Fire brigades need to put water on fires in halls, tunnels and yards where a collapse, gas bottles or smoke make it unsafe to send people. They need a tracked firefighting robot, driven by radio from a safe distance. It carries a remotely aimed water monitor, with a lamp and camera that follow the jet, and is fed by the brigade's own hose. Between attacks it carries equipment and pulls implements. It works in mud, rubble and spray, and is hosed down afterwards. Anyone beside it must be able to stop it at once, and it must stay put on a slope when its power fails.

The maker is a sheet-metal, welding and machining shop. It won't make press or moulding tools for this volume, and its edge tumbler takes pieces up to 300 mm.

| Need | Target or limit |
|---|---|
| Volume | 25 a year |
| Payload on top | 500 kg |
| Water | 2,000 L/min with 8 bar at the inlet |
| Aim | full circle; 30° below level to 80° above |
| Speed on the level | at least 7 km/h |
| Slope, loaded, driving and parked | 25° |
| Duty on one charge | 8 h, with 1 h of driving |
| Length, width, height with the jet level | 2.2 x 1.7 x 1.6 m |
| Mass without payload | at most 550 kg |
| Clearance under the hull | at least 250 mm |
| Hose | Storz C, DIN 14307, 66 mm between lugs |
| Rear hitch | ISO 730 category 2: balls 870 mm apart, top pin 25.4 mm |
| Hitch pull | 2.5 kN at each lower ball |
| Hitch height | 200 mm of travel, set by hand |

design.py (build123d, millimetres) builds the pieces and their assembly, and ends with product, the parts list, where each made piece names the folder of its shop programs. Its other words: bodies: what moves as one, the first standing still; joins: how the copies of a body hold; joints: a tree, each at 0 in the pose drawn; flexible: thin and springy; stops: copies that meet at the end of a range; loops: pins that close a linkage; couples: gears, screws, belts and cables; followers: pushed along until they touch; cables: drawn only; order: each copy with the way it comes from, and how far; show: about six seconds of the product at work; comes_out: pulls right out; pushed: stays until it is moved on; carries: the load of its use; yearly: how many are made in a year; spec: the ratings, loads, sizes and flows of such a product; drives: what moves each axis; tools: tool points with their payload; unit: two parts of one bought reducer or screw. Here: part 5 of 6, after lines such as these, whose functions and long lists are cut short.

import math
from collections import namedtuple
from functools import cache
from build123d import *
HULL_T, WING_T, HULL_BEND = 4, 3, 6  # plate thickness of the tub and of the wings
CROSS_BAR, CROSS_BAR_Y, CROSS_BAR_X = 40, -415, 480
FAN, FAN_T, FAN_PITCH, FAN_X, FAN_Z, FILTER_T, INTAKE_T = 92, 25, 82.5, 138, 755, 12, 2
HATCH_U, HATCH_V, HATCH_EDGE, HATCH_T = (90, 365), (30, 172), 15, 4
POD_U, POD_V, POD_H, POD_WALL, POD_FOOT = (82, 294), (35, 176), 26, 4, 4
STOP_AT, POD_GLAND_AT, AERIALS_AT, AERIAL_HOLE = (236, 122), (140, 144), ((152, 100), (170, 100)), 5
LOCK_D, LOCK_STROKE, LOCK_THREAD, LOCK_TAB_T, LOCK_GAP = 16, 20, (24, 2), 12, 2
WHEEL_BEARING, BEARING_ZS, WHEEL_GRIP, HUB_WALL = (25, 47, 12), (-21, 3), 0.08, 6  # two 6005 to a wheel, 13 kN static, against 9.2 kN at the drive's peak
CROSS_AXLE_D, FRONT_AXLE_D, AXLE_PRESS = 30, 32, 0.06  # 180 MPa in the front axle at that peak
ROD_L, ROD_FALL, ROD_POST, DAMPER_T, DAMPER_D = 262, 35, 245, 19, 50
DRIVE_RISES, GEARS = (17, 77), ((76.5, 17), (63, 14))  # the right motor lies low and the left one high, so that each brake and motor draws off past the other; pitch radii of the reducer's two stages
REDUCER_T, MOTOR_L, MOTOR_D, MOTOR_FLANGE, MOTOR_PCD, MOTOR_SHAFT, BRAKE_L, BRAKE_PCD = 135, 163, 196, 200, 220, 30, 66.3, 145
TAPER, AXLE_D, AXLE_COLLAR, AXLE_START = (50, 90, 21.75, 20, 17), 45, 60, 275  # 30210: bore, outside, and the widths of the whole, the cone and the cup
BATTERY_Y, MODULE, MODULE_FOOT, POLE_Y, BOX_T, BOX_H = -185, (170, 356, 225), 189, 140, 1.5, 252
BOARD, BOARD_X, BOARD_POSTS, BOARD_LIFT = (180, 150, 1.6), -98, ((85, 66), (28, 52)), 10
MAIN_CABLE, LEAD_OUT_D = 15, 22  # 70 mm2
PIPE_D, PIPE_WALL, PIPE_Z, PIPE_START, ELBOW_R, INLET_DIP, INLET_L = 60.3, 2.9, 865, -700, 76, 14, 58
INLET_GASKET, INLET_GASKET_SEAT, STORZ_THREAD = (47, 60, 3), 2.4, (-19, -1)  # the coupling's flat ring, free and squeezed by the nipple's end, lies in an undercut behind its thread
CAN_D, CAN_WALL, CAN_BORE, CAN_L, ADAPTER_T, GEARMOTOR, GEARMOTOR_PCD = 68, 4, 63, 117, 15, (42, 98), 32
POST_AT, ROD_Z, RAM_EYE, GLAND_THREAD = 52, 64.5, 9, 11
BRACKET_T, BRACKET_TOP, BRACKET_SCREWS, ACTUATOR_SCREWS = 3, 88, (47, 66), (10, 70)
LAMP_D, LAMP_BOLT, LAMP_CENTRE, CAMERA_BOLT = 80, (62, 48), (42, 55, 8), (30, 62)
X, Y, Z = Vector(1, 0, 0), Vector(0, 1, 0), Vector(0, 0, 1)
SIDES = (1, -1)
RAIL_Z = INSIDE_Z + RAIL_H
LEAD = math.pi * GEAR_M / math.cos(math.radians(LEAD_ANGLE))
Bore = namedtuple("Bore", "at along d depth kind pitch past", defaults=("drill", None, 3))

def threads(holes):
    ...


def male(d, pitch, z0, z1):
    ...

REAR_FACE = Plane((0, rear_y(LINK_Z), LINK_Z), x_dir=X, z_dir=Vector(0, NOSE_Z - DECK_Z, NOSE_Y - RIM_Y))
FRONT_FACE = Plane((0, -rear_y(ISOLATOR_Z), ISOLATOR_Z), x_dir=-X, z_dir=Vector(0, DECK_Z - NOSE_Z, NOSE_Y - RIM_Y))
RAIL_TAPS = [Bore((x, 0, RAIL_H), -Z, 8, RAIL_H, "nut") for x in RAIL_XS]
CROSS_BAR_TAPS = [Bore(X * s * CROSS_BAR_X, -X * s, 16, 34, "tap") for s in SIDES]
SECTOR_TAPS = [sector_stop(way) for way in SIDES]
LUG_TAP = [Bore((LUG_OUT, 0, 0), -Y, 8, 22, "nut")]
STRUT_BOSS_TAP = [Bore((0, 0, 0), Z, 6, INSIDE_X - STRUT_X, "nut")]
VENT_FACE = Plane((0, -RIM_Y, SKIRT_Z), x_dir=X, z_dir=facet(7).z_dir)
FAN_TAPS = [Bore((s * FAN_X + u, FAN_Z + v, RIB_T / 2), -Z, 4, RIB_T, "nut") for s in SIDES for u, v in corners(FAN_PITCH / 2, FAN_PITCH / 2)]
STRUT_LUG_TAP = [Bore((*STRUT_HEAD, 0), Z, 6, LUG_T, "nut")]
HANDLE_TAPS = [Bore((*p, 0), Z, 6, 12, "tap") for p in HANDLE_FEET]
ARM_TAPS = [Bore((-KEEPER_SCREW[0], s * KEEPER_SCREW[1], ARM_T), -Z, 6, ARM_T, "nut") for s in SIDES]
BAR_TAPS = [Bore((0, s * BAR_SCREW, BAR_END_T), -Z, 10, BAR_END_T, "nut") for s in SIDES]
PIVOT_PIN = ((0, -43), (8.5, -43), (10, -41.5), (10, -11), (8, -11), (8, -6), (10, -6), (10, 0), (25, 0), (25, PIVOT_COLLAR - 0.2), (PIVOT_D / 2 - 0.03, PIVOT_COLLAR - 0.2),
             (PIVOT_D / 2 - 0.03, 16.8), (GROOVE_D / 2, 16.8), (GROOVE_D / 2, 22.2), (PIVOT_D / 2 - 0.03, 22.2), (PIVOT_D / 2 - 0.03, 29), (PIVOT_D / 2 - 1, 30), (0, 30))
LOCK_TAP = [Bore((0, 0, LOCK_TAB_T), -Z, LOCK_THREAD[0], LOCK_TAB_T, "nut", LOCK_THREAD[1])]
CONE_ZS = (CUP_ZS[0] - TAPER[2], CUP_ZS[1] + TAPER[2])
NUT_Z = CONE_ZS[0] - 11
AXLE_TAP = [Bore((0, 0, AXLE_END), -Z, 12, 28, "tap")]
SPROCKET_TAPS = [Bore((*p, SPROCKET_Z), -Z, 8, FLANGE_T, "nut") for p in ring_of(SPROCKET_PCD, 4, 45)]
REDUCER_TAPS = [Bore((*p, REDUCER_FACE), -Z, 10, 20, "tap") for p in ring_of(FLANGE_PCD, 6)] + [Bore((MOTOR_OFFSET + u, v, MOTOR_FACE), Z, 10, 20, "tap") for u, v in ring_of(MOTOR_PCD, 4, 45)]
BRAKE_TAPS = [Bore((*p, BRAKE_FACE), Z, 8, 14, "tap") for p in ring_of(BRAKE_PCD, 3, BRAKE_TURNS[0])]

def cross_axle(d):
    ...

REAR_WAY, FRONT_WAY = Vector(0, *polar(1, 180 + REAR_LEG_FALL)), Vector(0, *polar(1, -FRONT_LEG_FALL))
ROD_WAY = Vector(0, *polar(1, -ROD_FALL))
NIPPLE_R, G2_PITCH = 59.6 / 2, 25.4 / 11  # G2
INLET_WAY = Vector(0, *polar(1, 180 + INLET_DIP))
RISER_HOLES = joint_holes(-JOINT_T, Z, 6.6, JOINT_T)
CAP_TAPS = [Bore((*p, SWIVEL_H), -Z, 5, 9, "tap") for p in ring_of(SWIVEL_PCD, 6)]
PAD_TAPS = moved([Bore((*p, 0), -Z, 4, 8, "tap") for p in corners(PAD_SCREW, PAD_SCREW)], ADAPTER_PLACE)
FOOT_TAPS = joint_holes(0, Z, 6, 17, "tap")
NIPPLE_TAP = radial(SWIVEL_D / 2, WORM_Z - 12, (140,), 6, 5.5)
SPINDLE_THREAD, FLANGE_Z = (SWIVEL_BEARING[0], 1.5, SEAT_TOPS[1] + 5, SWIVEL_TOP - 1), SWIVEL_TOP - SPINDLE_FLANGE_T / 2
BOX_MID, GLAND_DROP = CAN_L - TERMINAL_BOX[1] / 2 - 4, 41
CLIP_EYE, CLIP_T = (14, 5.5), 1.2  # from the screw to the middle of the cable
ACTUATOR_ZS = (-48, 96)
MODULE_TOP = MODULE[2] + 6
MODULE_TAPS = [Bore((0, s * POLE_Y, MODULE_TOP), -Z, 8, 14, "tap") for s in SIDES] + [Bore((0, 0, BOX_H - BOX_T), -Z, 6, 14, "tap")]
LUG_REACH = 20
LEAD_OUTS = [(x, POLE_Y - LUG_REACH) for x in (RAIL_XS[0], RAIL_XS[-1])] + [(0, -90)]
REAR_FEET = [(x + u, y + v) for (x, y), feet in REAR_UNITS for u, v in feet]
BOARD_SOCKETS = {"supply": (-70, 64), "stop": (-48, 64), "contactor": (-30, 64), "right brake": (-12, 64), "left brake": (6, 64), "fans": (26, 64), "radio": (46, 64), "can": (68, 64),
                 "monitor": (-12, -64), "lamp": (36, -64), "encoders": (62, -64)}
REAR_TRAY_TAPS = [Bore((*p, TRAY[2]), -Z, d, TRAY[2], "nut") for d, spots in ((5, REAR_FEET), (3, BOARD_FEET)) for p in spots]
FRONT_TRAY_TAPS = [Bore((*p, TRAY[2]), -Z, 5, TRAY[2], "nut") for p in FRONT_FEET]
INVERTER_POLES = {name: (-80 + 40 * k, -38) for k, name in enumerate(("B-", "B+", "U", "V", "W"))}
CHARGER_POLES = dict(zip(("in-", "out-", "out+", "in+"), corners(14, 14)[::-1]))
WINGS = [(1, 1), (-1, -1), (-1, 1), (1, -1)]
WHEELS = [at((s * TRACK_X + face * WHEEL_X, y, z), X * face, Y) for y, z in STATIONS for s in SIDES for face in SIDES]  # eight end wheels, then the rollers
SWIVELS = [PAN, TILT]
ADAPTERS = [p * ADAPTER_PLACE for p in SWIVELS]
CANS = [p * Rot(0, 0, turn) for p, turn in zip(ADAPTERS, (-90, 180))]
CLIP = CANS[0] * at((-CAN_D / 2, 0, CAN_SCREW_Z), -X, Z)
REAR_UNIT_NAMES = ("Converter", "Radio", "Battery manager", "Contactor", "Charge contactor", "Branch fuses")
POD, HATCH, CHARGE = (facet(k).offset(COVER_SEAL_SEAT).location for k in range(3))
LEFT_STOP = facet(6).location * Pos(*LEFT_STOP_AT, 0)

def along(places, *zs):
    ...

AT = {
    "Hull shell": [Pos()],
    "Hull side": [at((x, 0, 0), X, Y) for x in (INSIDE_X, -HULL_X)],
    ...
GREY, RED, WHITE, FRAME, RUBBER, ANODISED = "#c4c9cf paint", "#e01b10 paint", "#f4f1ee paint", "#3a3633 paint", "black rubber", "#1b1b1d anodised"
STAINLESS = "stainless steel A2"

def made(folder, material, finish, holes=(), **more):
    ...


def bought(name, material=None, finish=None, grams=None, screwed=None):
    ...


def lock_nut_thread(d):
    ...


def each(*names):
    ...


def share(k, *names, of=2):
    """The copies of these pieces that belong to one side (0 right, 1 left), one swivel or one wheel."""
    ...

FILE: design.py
def place_of(copy):
    name, _, number = copy.rpartition("-")
    return AT[name][int(number) - 1]


def way_of(place, way=Z):
    return (place * Pos(way)).position - place.position


def put(names, way, travel, **more):
    return [{"put": [names] if isinstance(names, str) else names, "from": way, "travel": travel, **more}]


def fit(names, travel=60, way=Z):
    """Steps for copies that each come along their own axis; those that come the same way go in together."""
    steps = {}
    for copy in names:
        steps.setdefault(tuple(round(v, 5) + 0 for v in way_of(place_of(copy), way)), []).append(copy)
    return [step for direction, group in steps.items() for step in put(group, direction, travel)]


def first(*names):
    return [{"put": list(names)}]


def group(name, *steps):
    return [{"group": name, "steps": [s for part in steps for s in part]}]


def joined(how, ones, others):
    ones, others = ([v] if isinstance(v, str) else v for v in (ones, others))
    return [[a, b, how] for a, b in zip(ones * (len(others) if len(ones) == 1 else 1), others * (len(ones) if len(others) == 1 else 1))]


HANDS = ("right", "left")
WHEEL_COPIES, TYRE_COPIES = each("End wheel", "Roller"), each("End tyre", "Roller tyre")
WHEEL_SIDE = [k // 2 % 2 for k in range(len(WHEELS))]

WHEEL_NAMES = [f"{HANDS[WHEEL_SIDE[k]]} {('rear wheel', 'front wheel', 'roller 1', 'roller 2', 'roller 3', 'roller 4')[k // 4]} {'outer' if k % 2 == WHEEL_SIDE[k] else 'inner'}" for k in range(len(WHEELS))]
WING_FLOORS = each("Wing floor A", "Wing floor B")
STRUTS, GEAR_MOTORS, GEAR_SHAFTS = each("Right strut", "Left strut"), each("Pan motor", "Tilt motor"), each("Pan motor shaft", "Tilt motor shaft")
SWIVEL_NAMES, MOTOR_CANS = ("pan", "tilt"), each("Pan can", "Tilt can")


FLANGE_SCREWS, STOP_PIN_COPIES = (share(0, "Flange screw"), share(1, "Flange screw")), (each("Stop pin")[:1], each("Stop pin")[1:])
FOOT_SCREWS, GAS_SCREWS = (each("Foot screw")[:len(RISER_HOLES)], each("Foot screw")[len(RISER_HOLES):]), (share(0, "Gas spring screw"), share(1, "Gas spring screw"))
SPRINGS = (each("Gas spring rod", "Gas spring tube"), each("Locking spring rod", "Locking spring tube", "Lid stay"))  # the left one is bought with its stay on
LID_WELDMENT = each("Right lid wing", "Left lid wing", "Right hood", "Left hood", "Fan rib", "Middle rib", "Front rib", "Intake floor", "Lid flange", "Pipe support", "Lid hinge", "Lid lug")


def swivel_fixed(k):
    return share(k, "Swivel housing", "Swivel bearing outer", "Spindle seal", "Grease nipple", "Swivel cap", "Cap screw", "Worm bearing outer", "Far bearing outer", "Worm shim", "Motor adapter", "Worm seal", "Gear motor screw", "Adapter screw", "Can seal", "Can screw",
                 "Can gland", "Can gland nut", "Box gasket", "Box lid", "Box screw") + [GEAR_MOTORS[k], MOTOR_CANS[k], share(k, "Swivel seal")[0]] + FOOT_SCREWS[k]


def swivel_turning(k):
    return share(k, "Swivel spindle", "Worm wheel", "Wheel key", "Swivel bearing inner", "Spindle flange", "Socket set screw") + share(k, "Swivel seal")[1:] + STOP_PIN_COPIES[k] + FLANGE_SCREWS[k]


def hull_steps():
    wings = [step for copy, cheek, (sx, sy) in zip(WING_FLOORS, each("Wing cheek"), WINGS) for step in put(copy, X * sx, 320) + put(cheek, Vector(sx * 0.8, -sy * 0.6, 0), 320)]
    return group("hull", first("Hull shell-1"), put(each("Stern rib"), Y, 200), put(each("Floor rail"), Z, 400), put("Hull side-1", X, 130), put("Hull side-2", -X, 130), put(each("Bulkhead", "Pivot doubler", "Strut boss"), Z, 400), put(each("Drive doubler", "Bar yoke"), Z, 400), fit(each("Drive seat"), 40), wings,
                 put("Deck-1", Z, 60), *[put(half, Z, 30) for half in each("Coaming")], put("Sector-1", -Y, 100), fit(each("Hull hinge", "Hull lug"), 40, X), fit(each("Sector stop"), 20), [{"put": each("Edge trim"), "in_place": "wound"}],
                 put("Cross bar-1", X, 2 * CROSS_BAR_X), fit(each("Bar washer"), 20), fit(each("Bar bolt"), 80), fit(each("Bar nut"), 30))


def lid_steps():
    """The gas springs' lower screws go in with the lid raised, or through the side hatch."""
    hatch = HATCH * Pos(sum(HATCH_U) / 2, sum(HATCH_V) / 2, 0)
    inside = (hatch * Pos(0, 0, -30)).position
    lower = [step for screw in GAS_SCREWS[0] for p, way in [(place_of(screw).position, way_of(place_of(screw)))]
             for step in put(screw, way, 30, path=[way * 30, Vector(0, inside.Y - p.Y, inside.Z - p.Z), X * (inside.X - p.X - way.X * 30), way_of(hatch) * 90])]
    return (group("lid", first("Lid-1"), group("right lid wing", first("Right lid wing-1"), fit(each("Lid nut"), 6)), put("@right lid wing", X, 200), put("Left lid wing-1", -X, 200), put(each("Fan rib", "Middle rib", "Front rib"), -Z, 140),
                  put("Intake floor-1", -Z, 20), *[put(half, -Z, 20) for half in each("Lid flange")], put(each("Strut lug"), -Z, 100), put(each("Right hood", "Left hood"), VENT_FACE.z_dir, 100), put(each("Pipe support"), Z, 60), fit(each("Lid hinge", "Lid lug"), 40, X),
                  put("Fan gutter-1", -Z, 30), fit(each("Handle")), fit(each("Handle screw"), 20), put(each("Fan filter"), Y, 100), put(each("Fan"), Y, 100), fit(each("Fan screw"), 110), fit(each("Pod gasket", "Charging gasket"), 20), fit(share(0, "Cover spacer", of=3) + share(2, "Cover spacer", of=3), 20),
                  group("control pod", first("Control pod-1"), fit(each("Pod gland", "Aerial grommet"), 30), put(["Stop button body-1", "Stop button head-1"], way_of(POD), 60), fit(["Stop button nut-1"] + each("Pod gland nut"), 60, -Z)), put("@control pod", way_of(POD), 60),
                  group("charging pod", first("Charging pod-1"), fit(each("Charging socket")), fit(each("Socket nut"), 60, -Z)), put("@charging pod", way_of(CHARGE), 60),
                  put(["Stop button body-2", "Stop button head-2"], way_of(LEFT_STOP), 60), fit(["Stop button nut-2"], 60, -Z),
                  *[put(spring, -Z, 140) for spring in SPRINGS], fit(GAS_SCREWS[1], 30))
            + put("@lid", Z, 220) + fit(each("Hinge bolt")) + fit(each("Hinge nut"), 15) + lower + fit(each("Lid washer"), 20) + fit(each("Lid bolt"), 40) + fit(each("Hatch gasket"), 20) + fit(share(1, "Cover spacer", of=3), 20) + fit(each("Side hatch")) + fit(each("Lid screw"), 30))


def drive_steps(k):
    hand, out = HANDS[k], X * SIDES[k]
    one = lambda *names: share(k, *names)
    cups, cones, keys = one("Taper cup"), one("Taper cone"), one("Key")
    return (group(f"{hand} power unit", first(*one("Reducer case", "Reducer output", "Reducer layshaft", "Reducer input")), fit(one("Drive dowel"), 30), put(one("Motor case", "Motor rotor"), -out, 60), fit(one("Motor screw"), 40),
                  put(one("Brake body", "Brake disc"), -out, 60), fit(one("Brake screw"), 80))
            + group(f"{hand} axle unit", first(*one("Axle housing")), put(cups[0], -out, 60), put(cups[1], out, 60),
                    group(f"{hand} axle", first(*one("Axle")), put(cones[1], -out, 300)), put(f"@{hand} axle", out, 320), put(cones[0], -out, 140), put(one("Ring nut"), -out, 120), put(one("Axle seal"), out, 200), fit(keys, 30))
            + put(f"@{hand} power unit", -out, 18, path=[-out * 18, Z * 400]) + put(f"@{hand} axle unit", out, 160) + fit(one("Housing screw"), 50))


def track_steps(k):
    hand, out = HANDS[k], X * SIDES[k]
    one = lambda *names: share(k, *names)
    cups, cones, nuts, dampers, washers = (one(n) for n in ("Frame cup", "Frame cone", "Damper nut", "Damper", "Damper washer"))
    mine = [n for n, side in enumerate(WHEEL_SIDE) if side == k]
    bearing = lambda n: share(n, "Wheel bearing outer", "Wheel bearing inner", of=2 * len(WHEELS))
    wheels = [step for n in mine for way in [way_of(WHEELS[n])] for step in group(WHEEL_NAMES[n], first(WHEEL_COPIES[n], TYRE_COPIES[n]), put(bearing(2 * n), -way, 40), put(f"Wheel spacer-{n + 1}", way, 70),
                                                                               put(bearing(2 * n + 1), way, 60)) + put(f"@{WHEEL_NAMES[n]}", way, 90)]
    closing = [step for name in ("Wheel washer", "Wheel bolt", "Wheel cap") for step in fit([each(name)[n] for n in mine])]
    return (put(one("Sprocket hub"), out, 200) + put(one("Sprocket"), out, 200) + fit(one("Sprocket washer")) + fit(one("Sprocket screw"), 80)
            + group(f"{hand} track frame", first(*one("Track beam")), put(one("Beam tail"), -Y, 20), fit(one("Beam sole"), 20), put(one("Cross axle"), out, 260), put(one("Front axle", "Tensioner clamp", "Tube foot", "Strut saddle", "Post gusset"), Z, 200), put(one("Rod post"), -ROD_WAY, 60),
                    group(f"{hand} arch", first(*one("Frame hub")), put(one("Frame tube"), REAR_WAY, 30), put(one("Front leg"), FRONT_WAY, 30), put(STRUTS[k], FRONT_WAY, 60)), put(f"@{hand} arch", Z, 300),
                    put(cups[0], -out, 50), put(cups[1], out, 60), put(cones[0], -out, 50), put(one("Frame seal"), -out, 30), put(one("Axle spacer"), out, 80), put(cones[1], out, 60),
                    group(f"{hand} tensioner", first(*one("Tensioner drum")), put(one("Tensioner axle"), out, 260)), put(f"@{hand} tensioner", out, 260), fit(one("Clamp bolt"), 40), fit(one("Clamp nut"), 20),
                    group(f"{hand} rod", first(*one("Rod")), put(nuts[0], -ROD_WAY, 200), put(one("Rod nut"), -ROD_WAY, 60), put(one("Rod end"), -ROD_WAY, 60), put(washers[0], ROD_WAY, 120), put(dampers[0], ROD_WAY, 120)),
                    put(f"@{hand} rod", -ROD_WAY, 90), put(dampers[1], ROD_WAY, 70), put(washers[1], ROD_WAY, 50), put(nuts[1], ROD_WAY, 40), wheels, closing)
            + put(one("Eye washer"), out, 30) + put(f"@{hand} track frame", out, 400) + fit(one("Eye bolt")) + fit(one("Axle washer")) + fit(one("Axle bolt"))
            + group(f"{hand} hub cap", first(*one("Hub cap")), put(one("Hub cap seal"), -out, 20)) + put(f"@{hand} hub cap", out, 60)
            + [{"put": one("Belt"), "in_place": "wound"}])  # the belt is endless: it is levered over the wheels with the tensioner slack


def swivel_steps(k):
    name, flow, motor = SWIVEL_NAMES[k], way_of(SWIVELS[k]), way_of(ADAPTERS[k])
    one = lambda *names: share(k, *names)
    rings = lambda piece, n: [one(f"{piece} outer")[n], one(f"{piece} inner")[n]]
    return group(f"{name} swivel", first(*one("Swivel housing")), put(rings("Far bearing", 0), motor, 110), *[put(seal, flow, 90) for seal in one("Spindle seal")], put(rings("Swivel bearing", 0), flow, 80), fit(one("Grease nipple"), 20),
                 group(f"{name} spindle", first(*one("Swivel spindle")), fit(one("Wheel key"), 20), put(one("Worm wheel"), -flow, 70)), put(f"@{name} spindle", flow, 100),
                 group(f"{name} cap", first(*one("Swivel cap")), put(rings("Swivel bearing", 1), -flow, 30)), put(f"@{name} cap", flow, 60), fit(one("Cap screw"), 40), put(one("Stop ring"), flow, 50),
                 group(f"{name} flange", first(*one("Spindle flange")), fit(STOP_PIN_COPIES[k], 20)), put(f"@{name} flange", flow, 50), fit(one("Socket set screw"), 30), put(one("Swivel seal")[1], flow, 30),
                 group(f"{name} motor", first(GEAR_MOTORS[k], GEAR_SHAFTS[k]), group(f"{name} adapter", first(*one("Motor adapter")), put(one("Worm seal"), -motor, 20)), put(f"@{name} adapter", -motor, 50), fit(one("Gear motor screw"), 20),
                       group(f"{name} worm", first(*one("Worm")), put(rings("Worm bearing", 0), motor, 30)), put(one("Worm shim"), -motor, 40), put(f"@{name} worm", -motor, 40), fit(one("Worm set screw"), 15)),
                 put(f"@{name} motor", motor, 110, lead=LEAD, at=ADAPTERS[k].position), fit(one("Adapter screw"), 30), fit(one("Override nut"), 20), put(one("Can seal"), motor, 120), put(MOTOR_CANS[k], motor, 120),
                 fit(each("Cable clip")[k:], 40), fit(one("Can screw", "Can gland"), 15), *[put(nut, inward, 8, path=[inward * 8, way_of(CANS[k], X) * 30]) for nut in one("Can gland nut") for inward in [way_of(place_of(nut), -Z)]],
                 fit(one("Box gasket"), 20, X), fit(one("Box lid"), 20, X), fit(one("Box screw"), 30))


def monitor_steps():
    return (group("feed pipe", first("Feed pipe-1"), put(each("Pipe ear"), -Z, 60), put("Inlet nipple-1", INLET_WAY, 40), put("Weld elbow-1", Y, 40), put("Riser-1", Z, 40), put(each("Storz coupling", "Storz seal", "Inlet gasket"), INLET_WAY, 40))
            + put("@feed pipe", Z, 80) + fit(each("Ear screw"), 40) + fit(each("Ear nut"), 20)
            + put("Swivel seal-1", Z, 30) + swivel_steps(0) + put("@pan swivel", Z, 60) + fit(FOOT_SCREWS[0], 30) + put("Monitor loop-1", Z, 60) + fit(FLANGE_SCREWS[0], 24)
            + put("Swivel seal-3", -X, 30) + swivel_steps(1) + put("@tilt swivel", -X, 120) + fit(FOOT_SCREWS[1], 28) + put("Outlet bend-1", -X, 60) + fit(FLANGE_SCREWS[1], 24) + put("Nozzle seal-1", Y, 30)
            + group("nozzle", first("Nozzle body-1"), put("Nozzle spider-1", -Y, 50), put("Baffle-1", Y, 140), put("Sleeve seal-1", Y, 50), [{"put": each("Guide ring"), "in_place": "wound"}], put("Nozzle sleeve-1", Y, 80), put("Sleeve post-1", Z, 30))
            + put("@nozzle", Y, 60) + fit(each("Nozzle set screw"), 14)
            + [step for name, s in zip(("Lamp", "Camera"), SIDES) for step in group(name, first(f"{name} bracket-1"), put(f"{name}-1", X * s, 40), fit(each(f"{name} bolt"), 20))]
            + group("bracket", first(*each("Actuator case", "Actuator rod")), put("@Lamp", X, 70), put("@Camera", -X, 70), fit(each("Bracket screw")[4:], 20))
            + put("@bracket", Z, 100) + fit(each("Bracket screw")[:4] + each("Post screw"), 36))


def electric_steps():
    units = each(*REAR_UNIT_NAMES)
    return (put("Isolator-1", -FRONT_FACE.z_dir, 40, path=[-FRONT_FACE.z_dir * 40, -Y * 110, Z * 220]) + fit(each("Isolator nut"), 40)
            + put("Battery box-1", Z, 400) + put(each("Battery module"), Z, 400) + fit(each("Module screw"), 400) + put(each("Busbar", "Cable lug"), Z, 120) + fit(each("Pole screw"), 120)
            + group("battery cover", first("Battery cover-1"), fit(each("Grommet"), 20), fit(each("Fuse holder"), 20), fit(each("Fuse screw"), 50), fit(each("Fuse nut"), 20)) + put("@battery cover", Z, 100) + fit(each("Cover screw"), 100)
            + group("rear bay", first("Rear tray-1"), put(units + each("Standoff"), Z, 100), fit(each("Unit screw")[:len(REAR_FEET)], 100), put("Controller board-1", Z, 100), fit(each("Board screw"), 100))
            + group("front bay", first("Front tray-1"), put(each("Inverter"), Z, 100), fit(each("Unit screw")[len(REAR_FEET):], 100))
            + put("@rear bay", Z, 400) + put("@front bay", Z, 400) + fit(each("Tray screw"), 400))


def hitch_steps():
    arms = [step for k, hand in enumerate(HANDS) for step in group(f"{hand} arm", first(*share(k, "Hitch arm")), put(share(k, "Hook"), -Y, 40), fit(share(k, "Pivot bush"), 30)) + put(f"@{hand} arm", X * SIDES[k], 40)
            + put(share(k, "Keeper"), -Y, 30) + fit(share(k, "Keeper screw"), 25)]
    return (fit(each("Pivot pin")) + fit(each("Pivot nut"), 32) + arms + group("crossbar", first("Crossbar-1"), fit(each("Crossbar end"), 30), put(each("Lock tab", "Stop finger"), Y, 40)) + put("@crossbar", -Y, 200) + fit(each("Crossbar screw"), 30) + put(each("Plunger body", "Lock pin"), X, 40)
            + group("top link", first("Link plate-1"), put(each("Link cheek"), REAR_FACE.z_dir, 40)) + put("@top link", REAR_FACE.z_dir, 40) + fit(each("Link screw"), 40)
            + [step for name in ("Link washer", "Link nut") for step in put(each(name), -REAR_FACE.z_dir, 20, path=[-REAR_FACE.z_dir * 20, Y * 110, Z * 200])])


def all_joins():
    """Screws in tapped metal, the baffle and the override nuts go in with thread locker; the axle housings, the motor adapters and the cross bar are bedded in sealant."""
    welds = joined("weld", "Hull shell-1", each("Hull side", "Bulkhead", "Stern rib", "Floor rail", "Bar yoke", "Sector", "Hull hinge", "Hull lug")) + joined("weld", "Deck-1", each("Hull side", "Stern rib", "Wing cheek", "Coaming"))
    welds += joined("weld", "Bulkhead-1", each("Bar yoke")) + joined("weld", *each("Coaming")) + joined("weld", each("Drive doubler"), each("Drive seat")) + joined("weld", each("Right lid wing", "Left lid wing"), each("Lid flange"))
    welds += joined("weld", each("Wing cheek"), WING_FLOORS) + joined("weld", WING_FLOORS, [f"Hull side-{1 + (sx < 0)}" for sx, _ in WINGS])
    welds += joined("weld", "Lid-1", LID_WELDMENT) + joined("weld", each("Hull side"), each("Strut boss"))
    welds += [j for wing in each("Right lid wing", "Left lid wing") for j in joined("weld", wing, each("Fan rib", "Middle rib", "Front rib", "Intake floor"))] + joined("weld", "Fan rib-1", each("Intake floor", "Fan gutter", "Strut lug"))
    welds += joined("weld", "Crossbar-1", each("Crossbar end", "Lock tab", "Stop finger")) + joined("weld", each("Hitch arm"), each("Hook")) + joined("weld", "Link plate-1", each("Link cheek"))
    welds += joined("weld", "Feed pipe-1", each("Inlet nipple", "Weld elbow", "Pipe ear")) + joined("weld", "Weld elbow-1", "Riser-1")
    fits = joined("glue", "Lid gasket-1", "Deck-1") + joined("press", each("Pivot bush"), each("Hitch arm"))
    fits += joined("press", each("Wheel bearing outer"), [wheel for wheel in WHEEL_COPIES for _ in BEARING_ZS]) + joined("snap", each("Wheel cap"), WHEEL_COPIES)
    fits += joined("press", "Right lid wing-1", each("Lid nut"))
    for k in range(2):
        one = lambda *names: share(k, *names)
        welds += joined("weld", one("Hull side"), one("Drive doubler", "Pivot doubler")) + joined("weld", one("Drive doubler"), ["Hull shell-1", "Deck-1", "Bulkhead-2", "Bulkhead-3"]) + joined("weld", one("Hull side"), each("Bulkhead") + one("Bar yoke", "Drive seat"))
        welds += joined("weld", one("Track beam"), one("Beam tail", "Cross axle", "Front axle", "Strut saddle", "Post gusset")) + joined("weld", one("Strut saddle"), [STRUTS[k]]) + joined("weld", one("Rod post"), one("Post gusset"))
        welds += joined("weld", one("Beam tail"), one("Beam sole", "Tensioner clamp", "Tube foot"))
        welds += joined("weld", one("Frame tube"), one("Tube foot", "Frame hub")) + joined("weld", one("Front leg"), one("Frame hub") + [STRUTS[k]])
        fits += joined("press", one("Reducer case"), one("Drive dowel")) + joined("press", one("Axle housing"), one("Taper cup", "Axle seal")) + joined("press", one("Frame hub"), one("Frame cup", "Frame seal", "Hub cap seal")) + joined("press", one("Tensioner drum"), one("Tensioner axle"))  # the axle is shrunk in
        fits += joined("clamp", one("Tensioner clamp"), one("Tensioner drum")) + joined("press", one("Worm"), one("Worm bearing inner")) + joined("press", one("Motor adapter"), one("Worm seal"))
        fits += joined("press", one("Swivel housing"), one("Far bearing outer")) + joined("press", one("Swivel housing", "Swivel cap"), one("Swivel bearing outer")) + joined("press", one("Spindle flange"), STOP_PIN_COPIES[k])
    return welds + fits


def hinge(name, on, place, axis=None, **more):
    return {"name": name, "type": "hinge", "on": on, "moves": name, "at": place.position, "axis": axis or way_of(place), **more}


def cable(d, finish, start, *between, end, bodies=("frame",)):
    """From one terminal to another, each a point and the way it faces, through the points between; the last body named holds the rest."""
    points = [Vector(start[0]), *map(Vector, between), Vector(end[0])]
    ways = [Vector(start[1]), *((b - a).normalized() + (c - b).normalized() for a, b, c in zip(points, points[1:], points[2:])), -Vector(end[1])]
    return {"d": d, "finish": finish, "through": [[bodies[min(k, len(bodies) - 1)], p, way.normalized()] for k, (p, way) in enumerate(zip(points, ways))]}


def terminal(copy, point, way=Z):
    return (place_of(copy) * Pos(point)).position, way_of(place_of(copy), Vector(way))


def socket(name):
    return terminal("Controller board-1", (*BOARD_SOCKETS[name], BOARD[2] + 10))


def pole(k, name):
    return terminal(f"Inverter-{k}", (*INVERTER_POLES[name], 84))


def charger(name):
    return terminal("Charge contactor-1", (*CHARGER_POLES[name], 56))


def over_hinge(lane, d, finish, in_hull, *on_lid, end):
    """From the hull up in a free loop to the lid, along the hinge, and forward under the fan rib; the leads lie side by side."""
    out = (0, 13, 22, 28, 33, 37)[lane]
    loop = [(10, out - 635, 565), (-30, out - 635, 620), (40, out - 635, 672), (200, out - 635, 680), (280 - out, -570, 680), (288 - out, -530, 682)]
    return cable(d, finish, *in_hull, *loop, *on_lid, end=end, bodies=("frame",) * (len(in_hull) + 3) + ("lid",))


# Supply rails
#   102 V, 400 A for ten seconds: four modules in series > 250 A fuse on the battery's cover > contactor > B+ of both inverters > U, V and W to each motor; from B- back through the isolator. 70 mm2, phases 50 mm2.
#   From that fuse, the branch fuses: 40 A to the charge contactor, 10 A to the converter, 5 A through the battery manager's precharge resistor. No pole is bonded to the hull, and the manager watches the insulation.
#   Both poles of the charging socket are dead until the manager reads the charger's pilot and closes the charge contactor. It opens that on any cell fault, and holds its fault contact open while a plug is in.
#   24 V, 1 A from the charger: the socket's auxiliary pair > pilot lead > the manager and the charge contactor's coil. So a flat pack is charged with the converter dead.
#   Otherwise the manager lives on the cells, and holds the converter's enable input. At 10% of charge, or after an idle hour, it drops that and sleeps on 1 mA, until the charger wakes it or the isolator is opened and closed.
#   24 V, 20 A: converter > controller board, with a fuse for each output. 5 V, 1 A: regulator on the board, for its chips and the encoders.
# Loads and sensors
#   Traction motors: inverters, which read resolver and thermistor, and take their commands over CAN, as the battery manager does.
#   Brakes (2 A each) and contactor coil: switches on the board, each with a 24 V clamp, so that they drop within 0.1 s. Fans and lamp: switches too.
#   The camera has a pair of its own, always on. Pan and tilt (2.8 A) and sleeve (0.8 A): bridges on the board, with the two encoders.
#   Motors, encoders, lamp and camera are reached by the grey multicore cable, from the pod to the pan box, the tilt box and the nozzle.
#   Each of the right stop button's two contacts, in series with one of the left button's, feeds a force-guided relay, one of them through the radio's stop relay and the manager's fault contact. In series, they feed the contactor, the brakes and the coil of the bridges' relay, which a diode keeps from holding itself in; the processor checks all three.
#   All that goes to the lid crosses along its hinge in slack loops; each socket on the board takes only its own plug, but for the two brakes, which open together.
ORANGE, BLACK, SIGNAL = "orange rubber", "black rubber", "#8d939b rubber"
BREAKOUT, CHARGE_SPLIT = Vector(-85, -624, 450), Vector(190, -632, 490)
ISOLATOR_IN, ISOLATOR_OUT = (terminal("Isolator-1", (s * 24, 0, -HULL_T - 60), -Z) for s in SIDES)
CONTACTOR_IN, CONTACTOR_OUT = (terminal("Contactor-1", (s * 14, 0, 76)) for s in SIDES)
GLAND_ENDS = [terminal(gland, (0, 0, -GLAND_THREAD)) for gland in each("Can gland")]
GLAND_MOUTHS = [p.position for p in along(AT["Can gland"], 19)]
PAN_LOOP = ((80, 342, 1103), (120, 348, 1116), (162, 298, 1132), (184, 218, 1156), (144, 176, 1178), (92, 204, 1180))  # 405 of free cable from the clip to the tilt box; half a turn to the right takes 320
PHASE_WAYS = ([[(154 + 14 * n, 375, 604), (162 + 18 * n, 430, 588), (172 + 34 * n, 500, 525)] for n in range(3)],
              [[(-154 - 14 * n, 345, 652), (-160 - 14 * n, 430, 580 + 10 * n), (-172 + 24 * n, 500 + 4 * n, 510 + 22 * n)] for n in range(3)])
BRAKE_WAYS = ([(24, 68, 570), (26, 85, 430), (29, 170, 352), (29, 255, 352)], [(-14, 62, 570), (-20, 95, 480), (-29, 215, 452), (-29, 262, 490)])


def under_brakes(x):
    """From the battery down behind the brakes, along the floor and up to the front bulkhead's window."""
    return (x, 26, 622), (x, 72, 572), (x, 78, 440), (x, 160, 358), (x, 330, 358), (x, 430, 402)


CABLES = [
    cable(MAIN_CABLE, ORANGE, terminal("Cable lug-2", (0, -LUG_REACH, 15)), (270, -65, 615), (266, -92, 652), (246, -145, 640), end=terminal("Fuse holder-1", (0, 41, 20), Y)),
    cable(MAIN_CABLE, ORANGE, terminal("Fuse holder-1", (0, -41, 20), -Y), (238, -380, 630), (242, -455, 600), (233, -522, 520), end=CONTACTOR_IN),
    cable(MAIN_CABLE, ORANGE, CONTACTOR_OUT, (199, -524, 520), (190, -455, 606), (150, -370, 636), (60, -100, 636), *under_brakes(50), (62, 462, 470), (84, 486, 534), (124, 516, 524), end=pole(1, "B+")),
    cable(MAIN_CABLE, ORANGE, pole(1, "B+"), (90, 560, 500), (-170, 560, 492), end=pole(2, "B+")),
    cable(MAIN_CABLE, BLACK, terminal("Cable lug-1", (0, -LUG_REACH, 15)), (-270, -65, 615), (-244, -66, 655), (-100, -50, 648), *under_brakes(-54), (-28, 560, 470), (-24, 622, 545), end=ISOLATOR_IN),
    cable(MAIN_CABLE, BLACK, ISOLATOR_OUT, (34, 620, 548), (62, 545, 535), end=pole(1, "B-")),
    cable(MAIN_CABLE, BLACK, pole(1, "B-"), (45, 518, 505), (-60, 542, 520), (-205, 545, 520), end=pole(2, "B-")),
    *[cable(13, ORANGE, terminal(f"Motor case-{k + 1}", (MOTOR_D / 2 + 15, -42, 154 + 14 * n), -Y), *PHASE_WAYS[k][n], end=pole(k + 1, phase)) for k, s in enumerate(SIDES) for n, phase in enumerate("UVW")],
    *[cable(6, SIGNAL, terminal(f"Motor case-{k + 1}", (MOTOR_D / 2 + 30, 0, 130), X), *way, end=terminal(f"Inverter-{k + 1}", (s * 18, 34, 88)))
      for k, (s, way) in enumerate(zip(SIDES, ([(134, 295, 640), (168, 430, 620), (180, 570, 570)], [(-160, 365, 545), (-215, 430, 545), (-200, 570, 570)])))],
    cable(6, SIGNAL, terminal("Inverter-1", (-18, 34, 88)), (120, 602, 474), (-120, 602, 474), end=terminal("Inverter-2", (18, 34, 88))),
    cable(6, SIGNAL, socket("can"), (-28, -495, 540), (-20, -455, 615), (-15, -380, 632), (0, -100, 632), *under_brakes(0), (-20, 560, 400), (-50, 640, 470), (-140, 630, 500), end=terminal("Inverter-2", (0, 34, 88))),
    *[cable(5, BLACK, socket(f"{hand} brake"), (x, -498, 520), (x + 45, -455, 612), (x + 55, -380, 630), (s * 22 + 6 * k - 12, -100, 646 - 16 * k), (s * 18, 30, 622), *BRAKE_WAYS[k], end=terminal(f"Brake body-{k + 1}", (-82.5, 0, 40), -X))
      for k, (hand, s, x) in enumerate(zip(HANDS, SIDES, (-104, -90)))],
    cable(8, ORANGE, CONTACTOR_IN, (258, -560, 465), (288, -592, 445), end=terminal("Branch fuses-1", (-18, -34, 38))),
    cable(6, ORANGE, terminal("Branch fuses-1", (-12, 33, 36)), (270, -490, 470), (0, -478, 470), (-215, -485, 470), end=terminal("Converter-1", (10, 51, 58))),
    cable(4, ORANGE, terminal("Branch fuses-1", (12, 33, 36)), (305, -570, 490), (170, -578, 492), end=terminal("Battery manager-1", (18, -34, 56))),
    cable(4, ORANGE, terminal("Battery manager-1", (-18, -34, 56)), (120, -580, 462), (180, -545, 465), end=CONTACTOR_OUT),
    cable(8, ORANGE, terminal("Branch fuses-1", (18, -34, 38)), (305, -622, 455), (255, -615, 462), end=charger("out+")),
    cable(8, BLACK, ISOLATOR_OUT, (0, 620, 580), (-72, 500, 500), *under_brakes(-72)[::-1], (-120, -30, 624), (-160, -110, 628), (-200, -380, 628), (-270, -455, 595), (-285, -508, 500),
          end=terminal("Converter-1", (-25, 51, 58))),
    cable(8, BLACK, terminal("Converter-1", (-25, 51, 58)), (-262, -560, 470), (-150, -652, 440), (120, -654, 430), (195, -645, 455), end=charger("out-")),
    cable(7, BLACK, terminal("Converter-1", (28, 51, 58)), (-212, -510, 445), (-178, -504, 432), end=socket("supply")),
    cable(12, SIGNAL, (Vector(0, BATTERY_Y + LEAD_OUTS[2][1], RAIL_Z + MODULE_TOP), Z), (0, -275, 615), (25, -330, 655), (70, -455, 606), (115, -525, 500), end=terminal("Battery manager-1", (0, 33, 54))),
    cable(5, SIGNAL, terminal("Battery manager-1", (-15, 33, 54)), (90, -532, 440), (62, -532, 435), end=terminal("Radio-1", (15, 33, 42))),
    cable(4, BLACK, terminal("Battery manager-1", (15, 33, 54)), (155, -555, 440), (200, -590, 440), end=terminal("Charge contactor-1", (0, 0, 44))),
    cable(4, SIGNAL, terminal("Battery manager-1", (-8, 33, 54)), (90, -545, 470), (-120, -560, 478), (-240, -530, 462), end=terminal("Converter-1", (-8, 51, 58))),  # enable
    cable(6, SIGNAL, terminal("Radio-1", (-10, 33, 42)), (5, -525, 432), (-36, -508, 420), end=socket("radio")),
    cable(4, BLACK, socket("contactor"), (-100, -484, 445), (120, -484, 450), (205, -495, 452), end=terminal("Contactor-1", (0, 20, 58))),
    *[cable(4, SIGNAL, socket(name), end=(BREAKOUT, -Z)) for name in ("lamp", "encoders")],
    cable(4, SIGNAL, terminal("Radio-1", (3, 33, 42)), (15, -560, 440), (-55, -605, 425), end=(BREAKOUT, -Z)),  # video
    *[cable(d, finish, start, *way, end=(CHARGE_SPLIT, -Z)) for d, finish, start, way in ((8, ORANGE, charger("in+"), ()), (8, BLACK, charger("in-"), ()), (6, SIGNAL, terminal("Battery manager-1", (8, 33, 54)), [(140, -565, 452), (168, -610, 452)]))],
    over_hinge(0, 14, ORANGE, [(CHARGE_SPLIT, Z), (140, -635, 535)], (315, -400, 730), (300, -150, FAN_Z), (370, 40, FAN_Z), (450, 225, FAN_Z), (470, 290, 716), end=terminal("Charging socket-1", (0, 0, -38), -Z)),
    over_hinge(1, 9, SIGNAL, [socket("monitor"), BREAKOUT, (-60, -622, 520)], (305, -492, 715), *[(POD * Pos(*POD_GLAND_AT, z)).position for z in (-25, POD_H, POD_H + 26)],
               (342, -530, 880), (235, -522, 906), (132, -510, 874), (112, -450, 826), (112, -330, 825), (116, -80, 880), (132, 130, 972), GLAND_MOUTHS[1], end=GLAND_ENDS[1]),
    over_hinge(2, 5, SIGNAL, [socket("stop"), (-135, -540, 470), (-60, -606, 535)], (290, -460, 706), (385, -425, 712), end=terminal("Stop button body-1", (0, 0, -47), -Z)),
    cable(5, SIGNAL, terminal("Stop button body-1", (0, 0, -47), -Z), (405, -375, 738), (375, -290, 772), (250, -270, 785), (-250, -270, 785), (-380, -290, 755), (-402, -370, 712),
          end=terminal("Stop button body-2", (0, 0, -47), -Z), bodies=("lid",)),  # under the lid, above the gas springs
    over_hinge(3, 3, BLACK, [socket("fans"), (-70, -540, 470), (-35, -598, 540)], (236, -515, 725), end=terminal("Fan-1", (FAN / 2 - 0.5, 0, FAN_T / 2), X)),
    cable(3, BLACK, terminal("Fan-1", (FAN / 2 - 0.5, 0, FAN_T / 2), X), (195, -505, 780), (138, -500, 802), (-40, -505, 790), end=terminal("Fan-2", (FAN / 2 - 0.5, 0, FAN_T / 2), X), bodies=("lid",)),
    *[over_hinge(4 + k, 2, BLACK, [terminal("Radio-1", (s * 18, -34, 44)), (15 * s, -592, 500)], (300, -512 + 6 * k, 700), (372, -500 + 10 * k, 700), *[(POD * Pos(*p, z)).position for z in (-15, 10, 40, 50)],
                 end=((POD * Pos(p[0] + tip[0], p[1] + tip[1], tip[2])).position, -Z)) for k, (s, p, tip) in enumerate(zip(SIDES, AERIALS_AT, ((10, 110, 95), (25, 60, 50))))],
    cable(8, SIGNAL, GLAND_ENDS[0], GLAND_MOUTHS[0], (108, 224, 1029), (84, 214, 1066), (71, 255, 1097), *[(CLIP * Pos(CLIP_EYE[0], y, CLIP_EYE[1])).position for y in (-8, 8)], *PAN_LOOP, GLAND_MOUTHS[2],
          end=GLAND_ENDS[2], bodies=("lid",) * 8 + ("pan",)),
    *[cable(3, BLACK, (point, -way), end=terminal(MOTOR_CANS[k // 2], (GEARMOTOR[0] / 2 - 1, 0, BOX_MID - 6), X), bodies=(("lid", "pan")[k // 2],)) for k, (point, way) in enumerate(GLAND_ENDS)],
    cable(8, SIGNAL, GLAND_ENDS[3], GLAND_MOUTHS[3], (-112, 222, 1156), (-90, 246, 1120), (-62, 270, 1161), (-58, 276, 1272), (-45, 325, 1346), (-10, 430, 1346), end=terminal("Actuator case-1", (BRACKET_TOP - 10, 0, ACTUATOR_ZS[0] - 10), -Z), bodies=("pan",) * 6 + ("tilt",)),
    cable(4, BLACK, terminal("Actuator case-1", (BRACKET_TOP - 10, 10, ACTUATOR_ZS[0]), -Z), (22, 462, 1330), (50, 450, 1365), (86, 510, 1362), end=terminal("Lamp-1", (LAMP_CENTRE[0], LAMP_CENTRE[1] + 4.5, LAMP_CENTRE[2] - 36), -Z), bodies=("tilt",)),
    cable(4, BLACK, terminal("Actuator case-1", (BRACKET_TOP - 10, -10, ACTUATOR_ZS[0]), -Z), (-28, 474, 1344), (-62, 482, 1343), end=terminal("Camera-1", (14, -40, -26), -Z), bodies=("tilt",)),
]

RATIOS, BOLT_TURNS = [wheel / pinion for wheel, pinion in GEARS], 22 * 360

product = {
    "name": "Tracked firefighting robot",
    "yearly": 25,
    "pieces": {
        "Hull shell": made("hull_shell", "aluminium 5052-H32", GREY),
        "Hull side": made("hull_side", "aluminium 5052-H32", GREY),
        "Drive doubler": made("drive_doubler", "aluminium 5052-H32", GREY),
        "Drive seat": made("drive_seat", "aluminium 6061-T6", GREY),
        "Pivot doubler": made("pivot_doubler", "aluminium 5052-H32", GREY),
        "Wing cheek": made("wing_cheek", "aluminium 5052-H32", GREY),
        "Wing floor A": made("wing_floor_a", "aluminium 5052-H32", GREY),
        "Wing floor B": made("wing_floor_b", "aluminium 5052-H32", GREY),
        "Deck": made("deck", "aluminium 5052-H32", GREY),
        "Coaming": made("coaming", "aluminium 5052-H32", GREY),
        "Bulkhead": made("bulkhead", "aluminium 5052-H32", GREY),
        "Stern rib": made("stern_rib", "aluminium 5052-H32", GREY),
        "Edge trim": bought("push-on edge trim for 4 mm plate, 830 long", "rubber EPDM", RUBBER, 30),
        "Floor rail": made("floor_rail", "aluminium 6061-T6", GREY, RAIL_TAPS),
        "Cross bar": made("cross_bar", "aluminium 7075-T6", GREY, CROSS_BAR_TAPS),
        "Bar yoke": made("bar_yoke", "aluminium 5052-H32", GREY),
        "Bar washer": bought("large washer ISO 7093 M10, 10.5 x 30 x 2.5", "steel", "zinc steel", 12),
        "Bar bolt": bought("ISO4017 M10x65", finish="zinc steel"),
        "Bar nut": bought("ISO7040 M10", finish="zinc steel"),
        "Sector": made("sector", "aluminium 5052-H32", GREY, SECTOR_TAPS),
        "Sector stop": bought("ISO4762 M8x10", STAINLESS, "stainless steel"),
        "Hull hinge": made("hull_hinge", "aluminium 6061-T6", GREY),
        "Hull lug": made("hull_lug", "aluminium 5052-H32", GREY, LUG_TAP),
        "Strut boss": made("strut_boss", "aluminium 6061-T6", GREY, STRUT_BOSS_TAP),
        "Lid": made("lid", "aluminium 5052-H32", RED),
        "Right lid wing": made("right_lid_wing", "aluminium 5052-H32", RED),
        "Left lid wing": made("left_lid_wing", "aluminium 5052-H32", RED),
        "Right hood": made("right_hood", "aluminium 5052-H32", RED),
        "Left hood": made("left_hood", "aluminium 5052-H32", RED),
        "Fan rib": made("fan_rib", "aluminium 5052-H32", RED, FAN_TAPS),
        "Middle rib": made("middle_rib", "aluminium 5052-H32", RED),
        "Front rib": made("front_rib", "aluminium 5052-H32", RED),
        "Intake floor": made("intake_floor", "aluminium 5052-H32", RED),
        "Lid flange": made("lid_flange", "aluminium 5052-H32", RED),
        "Fan gutter": made("fan_gutter", "aluminium 5052-H32", RED),
        "Pipe support": made("pipe_support", "aluminium 5052-H32", RED),
        "Lid hinge": made("lid_hinge", "aluminium 6061-T6", RED),
        "Hinge bolt": bought("ISO4017 M6x55", STAINLESS, "stainless steel"),
        "Hinge nut": bought("ISO7040 M6", STAINLESS, "stainless steel"),
        "Lid lug": made("lid_lug", "aluminium 5052-H32", RED),
        "Lid washer": bought("large washer ISO 7093 M8, 8.4 x 24 x 2", STAINLESS, "stainless steel", 6),
        "Lid bolt": bought("ISO4017 M8x25", STAINLESS, "stainless steel"),
        "Strut lug": made("strut_lug", "aluminium 5052-H32", RED, STRUT_LUG_TAP),
        "Gas spring rod": bought("gas spring with eyes 8/18, stroke 250, length 585, 500 N", "steel", "chrome", 120),
        "Gas spring tube": bought("gas spring with eyes 8/18, stroke 250, length 585, 500 N", "steel", "black paint", 190),
        "Locking spring rod": bought("gas spring with eyes 8/18, stroke 250, length 585, 500 N, with self-locking shroud 22 x 252", "steel", "chrome", 120),
        "Locking spring tube": bought("gas spring with eyes 8/18, stroke 250, length 585, 500 N, with self-locking shroud 22 x 252", "steel", "black paint", 190),
        "Lid stay": bought("gas spring with eyes 8/18, stroke 250, length 585, 500 N, with self-locking shroud 22 x 252", "steel", "zinc steel", 134),
        "Gas spring screw": bought("shoulder screw 8 x 12, M6, ISO 7379", STAINLESS, "stainless steel", 12, [male(6, 1, -12, -23)]),
        "Handle": bought("bow handle 120 x 52, M6 inside", "aluminium", ANODISED, 75, threads(HANDLE_TAPS)),
        "Handle screw": bought("ISO4762 M6x12", STAINLESS, "stainless steel"),
        "Lid gasket": made("lid_gasket", "foam", "black foam"),
        "Pod gasket": made("pod_gasket", "foam", "black foam"),
        "Hatch gasket": made("hatch_gasket", "foam", "black foam"),
        "Charging gasket": made("charging_gasket", "foam", "black foam"),
        "Control pod": made("control_pod", "PA12", "black plastic"),
        "Side hatch": made("side_hatch", "aluminium 5052-H32", RED),
        "Charging pod": made("charging_pod", "PA12", RED),
        "Cover spacer": bought("round spacer M5 x 3.5, plain, outside 8", STAINLESS, "stainless steel", 0.7),
        "Lid screw": bought("ISO7380 M5x16", STAINLESS, "stainless steel"),
        "Lid nut": bought("CLINCH M5", STAINLESS, "stainless steel"),
        "Stop button body": bought("emergency stop button 22 mm, 48 mm head, twist release, 2 NC", "PA6", "light grey plastic", 50, [male(22, 1.5, 0, -14)]),
        "Stop button head": bought("emergency stop button 22 mm, 48 mm head, twist release, 2 NC", "PA6", "red plastic", 18),
        "Stop button nut": bought("hex lock nut M22 x 1.5", "brass", "nickel-plated", 8, lock_nut_thread(22)),
        "Pod gland": bought("cable gland M20 x 1.5, long thread, cable 7 to 13 mm, IP68", "PA6", "light grey plastic", 12, [male(20, 1.5, 0, -GLAND_THREAD)]),
        "Pod gland nut": bought("hex lock nut M20 x 1.5", "brass", "nickel-plated", 5, lock_nut_thread(20)),
        "Aerial grommet": bought("push-in cable grommet, bore 2, for a 5 mm hole in a 4 mm wall", "rubber EPDM", RUBBER, 0.3),
        "Charging socket": bought("charging socket 120 V DC 40 A with pilot, CAN and two 24 V auxiliary contacts and cap, IP67", "PA6", "black plastic", 90, [male(32, 1.5, 0, -14)]),
        "Socket nut": bought("hex lock nut M32 x 1.5", "brass", "nickel-plated", 11, lock_nut_thread(32)),
        "Fan filter": bought("fan filter 92 x 92 x 12 with water-repellent mat, IP55", "PA6", "black plastic", 35),
        "Fan": bought("potted axial fan 92 x 92 x 25, 24 V 3 W, 87 m3/h, IP68", "PBT-GF30", "black plastic", 130),
        "Fan screw": bought("ISO4762 M4x45", STAINLESS, "stainless steel"),
        "Pivot pin": made("pivot_pin", "stainless steel 304", "stainless steel", threads=[male(20, 2.5, -11, PIVOT_PIN[0][1])]),
        "Pivot nut": bought("ISO7040 M20", finish="zinc steel"),
        "Hitch arm": made("hitch_arm", "mild steel S235", GREY, ARM_TAPS),
        "Pivot bush": bought("sintered bronze bush 35 x 40 x 10", "sintered bronze", "bronze", 20),

        "Keeper": made("keeper", "mild steel S235", "zinc steel"),
        "Keeper screw": bought("ISO4762 M6x16", finish="zinc steel"),
        "Hook": bought("weld-on lower link hook with latch, category 2", "structural steel S355", "zinc steel", 1850),
        "Crossbar": made("crossbar", "structural steel S355", GREY),
        "Crossbar end": made("crossbar_end", "mild steel S235", GREY, BAR_TAPS),
        "Crossbar screw": bought("ISO4762 M10x20", finish="zinc steel"),
        "Lock tab": made("lock_tab", "mild steel S235", GREY, LOCK_TAP),
        "Stop finger": made("stop_finger", "mild steel S235", GREY),
        "Plunger body": bought("index plunger with knob and return spring, pin 16, stroke 20, M24 x 2", "steel", "blackened steel", 95, [male(*LOCK_THREAD, 0, -LOCK_TAB_T)]),
        "Lock pin": bought("index plunger with knob and return spring, pin 16, stroke 20, M24 x 2", "steel", "blackened steel", 85),
        "Link plate": made("link_plate", "mild steel S235", "zinc steel"),
        "Link cheek": made("link_cheek", "mild steel S235", "zinc steel"),
        "Link screw": bought("ISO4762 M10x30", finish="zinc steel"),
        "Link washer": bought("ISO7089 M10", finish="zinc steel"),
        "Link nut": bought("ISO7040 M10", finish="zinc steel"),
        "Reducer case": bought("two-stage helical reducer 20.25:1, 1800 N m peak, hollow shaft 45 with two keyways, centring bore 110 and two dowel holes", "aluminium", "grey paint", 10500, threads(REDUCER_TAPS)),
        "Reducer output": bought("two-stage helical reducer 20.25:1, 1800 N m peak, hollow shaft 45 with two keyways, centring bore 110 and two dowel holes", "steel", "steel", 4800),
        "Reducer layshaft": bought("two-stage helical reducer 20.25:1, 1800 N m peak, hollow shaft 45 with two keyways, centring bore 110 and two dowel holes", "steel", "steel", 2400),
        "Reducer input": bought("two-stage helical reducer 20.25:1, 1800 N m peak, hollow shaft 45 with two keyways, centring bore 110 and two dowel holes", "steel", "steel", 400),
        "Motor case": bought("permanent-magnet traction motor 96 V, 40 kW and 80 N m peak, 30 N m rated, with resolver, thermistor and iron brake face", "aluminium", "aluminium", 13500, threads(BRAKE_TAPS)),
        "Motor rotor": bought("permanent-magnet traction motor 96 V, 40 kW and 80 N m peak, 30 N m rated, with resolver, thermistor and iron brake face", "steel", "steel", 6000),
        "Motor screw": bought("ISO4762 M10x30"),
        "Brake body": bought("spring-applied brake 60 N m, 24 V 50 W, bore 30, 165 x 66.3, with latching hand release", "mild steel S235", "zinc steel", 5500),
        "Brake disc": bought("spring-applied brake 60 N m, 24 V 50 W, bore 30, 165 x 66.3, with latching hand release", "steel", "blackened steel", 580),
        "Brake screw": bought("ISO4762 M8x70"),
        "Axle": made("axle", "alloy steel 42CrMo4", "blackened steel", threads=threads(AXLE_TAP) + [male(TAPER[0], 1.5, NUT_Z - 4, CONE_ZS[0] + 0.5)]),
        "Axle housing": made("axle_housing", "aluminium 6061-T6", ANODISED),
        "Taper cup": bought("tapered roller bearing 30210 J2, cup and cone, 50 x 90 x 21.75", "bearing steel", "steel", 178),
        "Taper cone": bought("tapered roller bearing 30210 J2, cup and cone, 50 x 90 x 21.75", "bearing steel", "steel", 362),
        "Ring nut": bought("bearing lock nut KMK 10, M50 x 1.5", "steel", "steel", 140, threads([Bore((0, 0, 0), Z, TAPER[0], 11, "nut", 1.5)])),
        "Axle seal": bought("twin-lip shaft seal DIN 3760 AS 60 x 90 x 10", "rubber NBR", RUBBER, 70),
        "Key": bought("parallel key DIN 6885 A 14 x 9 x 70", "steel C45", "steel", 66),
        "Housing screw": bought("ISO4762 M10x50", finish="zinc steel"),
        "Drive dowel": bought("ISO2338 12x30", finish="steel"),
        "Sprocket hub": made("sprocket_hub", "steel C45", "blackened steel", SPROCKET_TAPS),
        "Sprocket": made("sprocket", "acetal (POM)", "black plastic"),
        "Sprocket washer": bought("large washer ISO 7093 M8, 8.4 x 24 x 2", "steel", "zinc steel", 6),
        "Sprocket screw": bought("ISO4762 M8x65", finish="zinc steel"),
        "Frame cup": bought("tapered roller bearing 32009 X, cup and cone, 45 x 75 x 20", "bearing steel", "steel", 110),
        "Frame cone": bought("tapered roller bearing 32009 X, cup and cone, 45 x 75 x 20", "bearing steel", "steel", 230),
        "Frame seal": bought("twin-lip shaft seal DIN 3760 AS 60 x 75 x 8", "rubber NBR", RUBBER, 22),
        "Axle spacer": made("axle_spacer", "mild steel S235", "zinc steel"),
        "Axle washer": made("axle_washer", "structural steel S355", "zinc steel"),
        "Axle bolt": bought("ISO4017 M12x30"),
        "Hub cap seal": bought("ORING 71x2.5"),
        "Hub cap": made("hub_cap", "aluminium 6061-T6", "#1f6fd0 paint"),
        "Track beam": made("track_beam", "structural steel S355", FRAME),
        "Beam tail": made("beam_tail", "structural steel S355", FRAME),
        "Beam sole": made("beam_sole", "structural steel S355", FRAME),
        "Cross axle": made("cross_axle", "structural steel S355", FRAME, cross_axle(CROSS_AXLE_D)[1]),
        "Tensioner axle": made("tensioner_axle", "structural steel S355", "blackened steel", cross_axle(CROSS_AXLE_D)[1]),
        "Front axle": made("front_axle", "structural steel S355", FRAME, cross_axle(FRONT_AXLE_D)[1]),
        "Frame hub": made("frame_hub", "structural steel S355", FRAME),
        "Frame tube": made("frame_tube", "structural steel S355", FRAME),
        "Tube foot": made("tube_foot", "structural steel S355", FRAME),
        "Front leg": made("front_leg", "structural steel S355", FRAME),
        "Right strut": made("right_strut", "structural steel S355", FRAME),
        "Left strut": made("left_strut", "structural steel S355", FRAME),
        "Strut saddle": made("strut_saddle", "structural steel S355", FRAME),
        "Rod post": made("rod_post", "structural steel S355", FRAME),
        "Post gusset": made("post_gusset", "structural steel S355", FRAME),
        "Tensioner clamp": made("tensioner_clamp", "structural steel S355", FRAME),
        "Tensioner drum": made("tensioner_drum", "aluminium 6061-T6", "aluminium"),
        "Clamp bolt": bought("ISO4017 M10x60", finish="zinc steel"),
        "Clamp nut": bought("ISO7040 M10", finish="zinc steel"),
        "End wheel": bought("rubber-tyred idler wheel for track kits, 255 x 74, for two 6005 bearings", "PA6-GF30", "#2b2b2d plastic", 770),
        "End tyre": bought("rubber-tyred idler wheel for track kits, 255 x 74, for two 6005 bearings", "rubber NR", RUBBER, 425),
        "Roller": bought("rubber-tyred bogie wheel for track kits, 134 x 64, for two 6005 bearings", "PA6-GF30", "#2b2b2d plastic", 240),
        "Roller tyre": bought("rubber-tyred bogie wheel for track kits, 134 x 64, for two 6005 bearings", "rubber NR", RUBBER, 190),
        "Wheel bearing outer": bought("ball bearing 6005 2RS, 25 x 47 x 12", "bearing steel", "steel", 56),
        "Wheel bearing inner": bought("ball bearing 6005 2RS, 25 x 47 x 12", "bearing steel", "steel", 24),
        "Wheel spacer": made("wheel_spacer", "mild steel S235", "zinc steel"),
        "Wheel washer": bought("large washer ISO 7093 M10, 10.5 x 30 x 2.5", "steel", "zinc steel", 12),
        "Wheel bolt": bought("ISO4017 M10x25"),
        "Wheel cap": bought("snap-in hub cap 47 for track kit wheels", "TPE", "#2b2b2d plastic", 9),
        "Belt": bought("rubber track belt 318 wide, 46 pitches of 72", "rubber", "#38393a rubber", 22000),
        "Rod end": bought("stainless rod end ISO 12240-4 K, M16 inside, bore 16, with its ball", "stainless steel 304", "stainless steel", 210, threads([Bore((0, 0, 64), -Z, 16, 28, "tap")])),
        "Rod": bought("threaded rod M16 x 262, grade 8.8", "steel", "zinc steel", 350, [male(16, 2, 0, ROD_L)]),
        "Rod nut": bought("ISO4032 M16", finish="zinc steel"),
        "Damper nut": bought("ISO7040 M16", finish="zinc steel"),
        "Damper": bought("rubber damper 16 x 50 x 19, 90 Shore A", "rubber NR", RUBBER, 38),
        "Damper washer": bought("large washer ISO 7093 M16, 17 x 50 x 3", "steel", "zinc steel", 41),
        "Eye washer": bought("ISO7089 M16", finish="zinc steel"),
        "Eye bolt": bought("ISO4017 M16x50", finish="zinc steel"),
        "Battery box": made("battery_box", "aluminium 5052-H32", "aluminium"),
        "Battery module": bought("lithium iron phosphate battery module 25.6 V 90 Ah with protection and thermistor", "ABS", "#2a4a7a plastic", 18000, threads(MODULE_TAPS)),
        "Module screw": bought("ISO4762 M8x30"),
        "Busbar": made("busbar", "copper", "tin"),
        "Cable lug": bought("cable lug 70 mm2, M8", "copper", "tin", 38),
        "Pole screw": bought("ISO4762 M8x16"),
        "Battery cover": made("battery_cover", "PC V0", "dark grey plastic"),
        "Grommet": bought("push-in cable grommet, bore 15, for a 22 mm hole in 4 mm sheet", "rubber EPDM", RUBBER, 2),
        "Cover screw": bought("ISO7380 M6x16"),
        "Rear tray": made("rear_tray", "aluminium 5052-H32", "aluminium", REAR_TRAY_TAPS),
        "Front tray": made("front_tray", "aluminium 5052-H32", "aluminium", FRONT_TRAY_TAPS),
        "Tray screw": bought("ISO4762 M8x20"),
        "Inverter": bought("traction inverter 96 V, 450 A peak, CAN", "aluminium", "aluminium", 3400),
        "Converter": bought("isolated DC converter 96 V to 24 V, 500 W, with enable input", "aluminium", ANODISED, 1100),
        "Radio": bought("radio control receiver and video link 24 V 8 W, CAN, with stop relay", "ABS", "#d8a514 plastic", 300),
        "Battery manager": bought("battery management unit 32 cells, CAN, with fault contact, precharge resistor, charge contactor and converter outputs, pilot and 24 V wake-up inputs, sleep mode and insulation monitor", "ABS", "black plastic", 420),
        "Contactor": bought("sealed DC contactor 500 A, coil 24 V, with terminal boots", "PA6", "black plastic", 430),
        "Charge contactor": bought("sealed two-pole DC contactor 50 A 150 V, coil 24 V, with terminal boots", "PA6", "black plastic", 220),
        "Fuse nut": bought("ISO7040 M5", STAINLESS, "stainless steel"),
        "Fuse holder": bought("fuse 250 A 125 V DC in covered holder", "PA6", "dark grey plastic", 180),
        "Fuse screw": bought("ISO4762 M5x16"),
        "Branch fuses": bought("covered fuse block 125 V DC, with fuses of 40, 10 and 5 A", "PA6", "dark grey plastic", 160),
        "Isolator": bought("battery isolator switch 400 A, panel mount, IP67", "PA6", "red plastic", 360, [male(32, 1.5, 10, -HULL_T)]),
        "Isolator nut": bought("hex lock nut M32 x 1.5", "brass", "nickel-plated", 11, lock_nut_thread(32)),
        "Unit screw": bought("ISO4762 M5x10"),
        "Standoff": bought("hexagon standoff M3 x 10, male and female", "brass", "nickel-plated", 2, [male(3, 0.5, 0, -6)] + threads([Bore((0, 0, BOARD_LIFT), -Z, 3, 7, "tap")])),
        "Controller board": made("controller_board", "FR4", "green"),
        "Board screw": bought("ISO4762 M3x6"),
        "Feed pipe": made("feed_pipe", "stainless steel 304", WHITE),
        "Inlet nipple": made("inlet_nipple", "stainless steel 304", WHITE, threads=[male(2 * NIPPLE_R, G2_PITCH, INLET_L - 20, INLET_L)]),
        "Storz coupling": bought("Storz C fixed coupling DIN 14307, G2 inside", "aluminium", "aluminium", 330, threads([Bore((0, 0, STORZ_THREAD[0]), Z, 2 * NIPPLE_R, STORZ_THREAD[1] - STORZ_THREAD[0], "tap", G2_PITCH)])),
        "Storz seal": bought("Storz C fixed coupling DIN 14307, G2 inside", "rubber NBR", RUBBER, 16),
        "Inlet gasket": bought("Storz C fixed coupling DIN 14307, G2 inside", "rubber NBR", RUBBER, 4),
        "Weld elbow": bought("butt-weld elbow 90 degrees, 60.3 x 2.9, radius 76", "stainless steel 304", WHITE, 490),
        "Riser": made("riser", "stainless steel 304", WHITE),
        "Pipe ear": made("pipe_ear", "stainless steel 304", WHITE),
        "Ear screw": bought("shoulder screw 12 x 16, M10, ISO 7379", STAINLESS, "stainless steel", 39, [male(10, 1.5, -16, -32)]),
        "Ear nut": bought("ISO7040 M10", STAINLESS, "stainless steel"),
        "Swivel housing": made("swivel_housing", "aluminium A356", WHITE, CAP_TAPS + PAD_TAPS + FOOT_TAPS + NIPPLE_TAP),
        "Swivel spindle": made("swivel_spindle", "stainless steel 316", "stainless steel", threads=[male(*SPINDLE_THREAD)]),
        "Worm wheel": bought("throated worm wheel, module 1.5, 50 teeth, for one right-hand start, bored 60 with keyway", "phosphor bronze", "bronze", 310),
        "Wheel key": bought("low parallel key DIN 6885-3 A 6 x 4 x 25", "stainless steel 316", "stainless steel", 4.5),
        "Swivel bearing outer": bought("stainless thin section ball bearing 6812 2RS, 60 x 78 x 10", "stainless steel 440C", "stainless steel", 60),
        "Swivel bearing inner": bought("stainless thin section ball bearing 6812 2RS, 60 x 78 x 10", "stainless steel 440C", "stainless steel", 43),
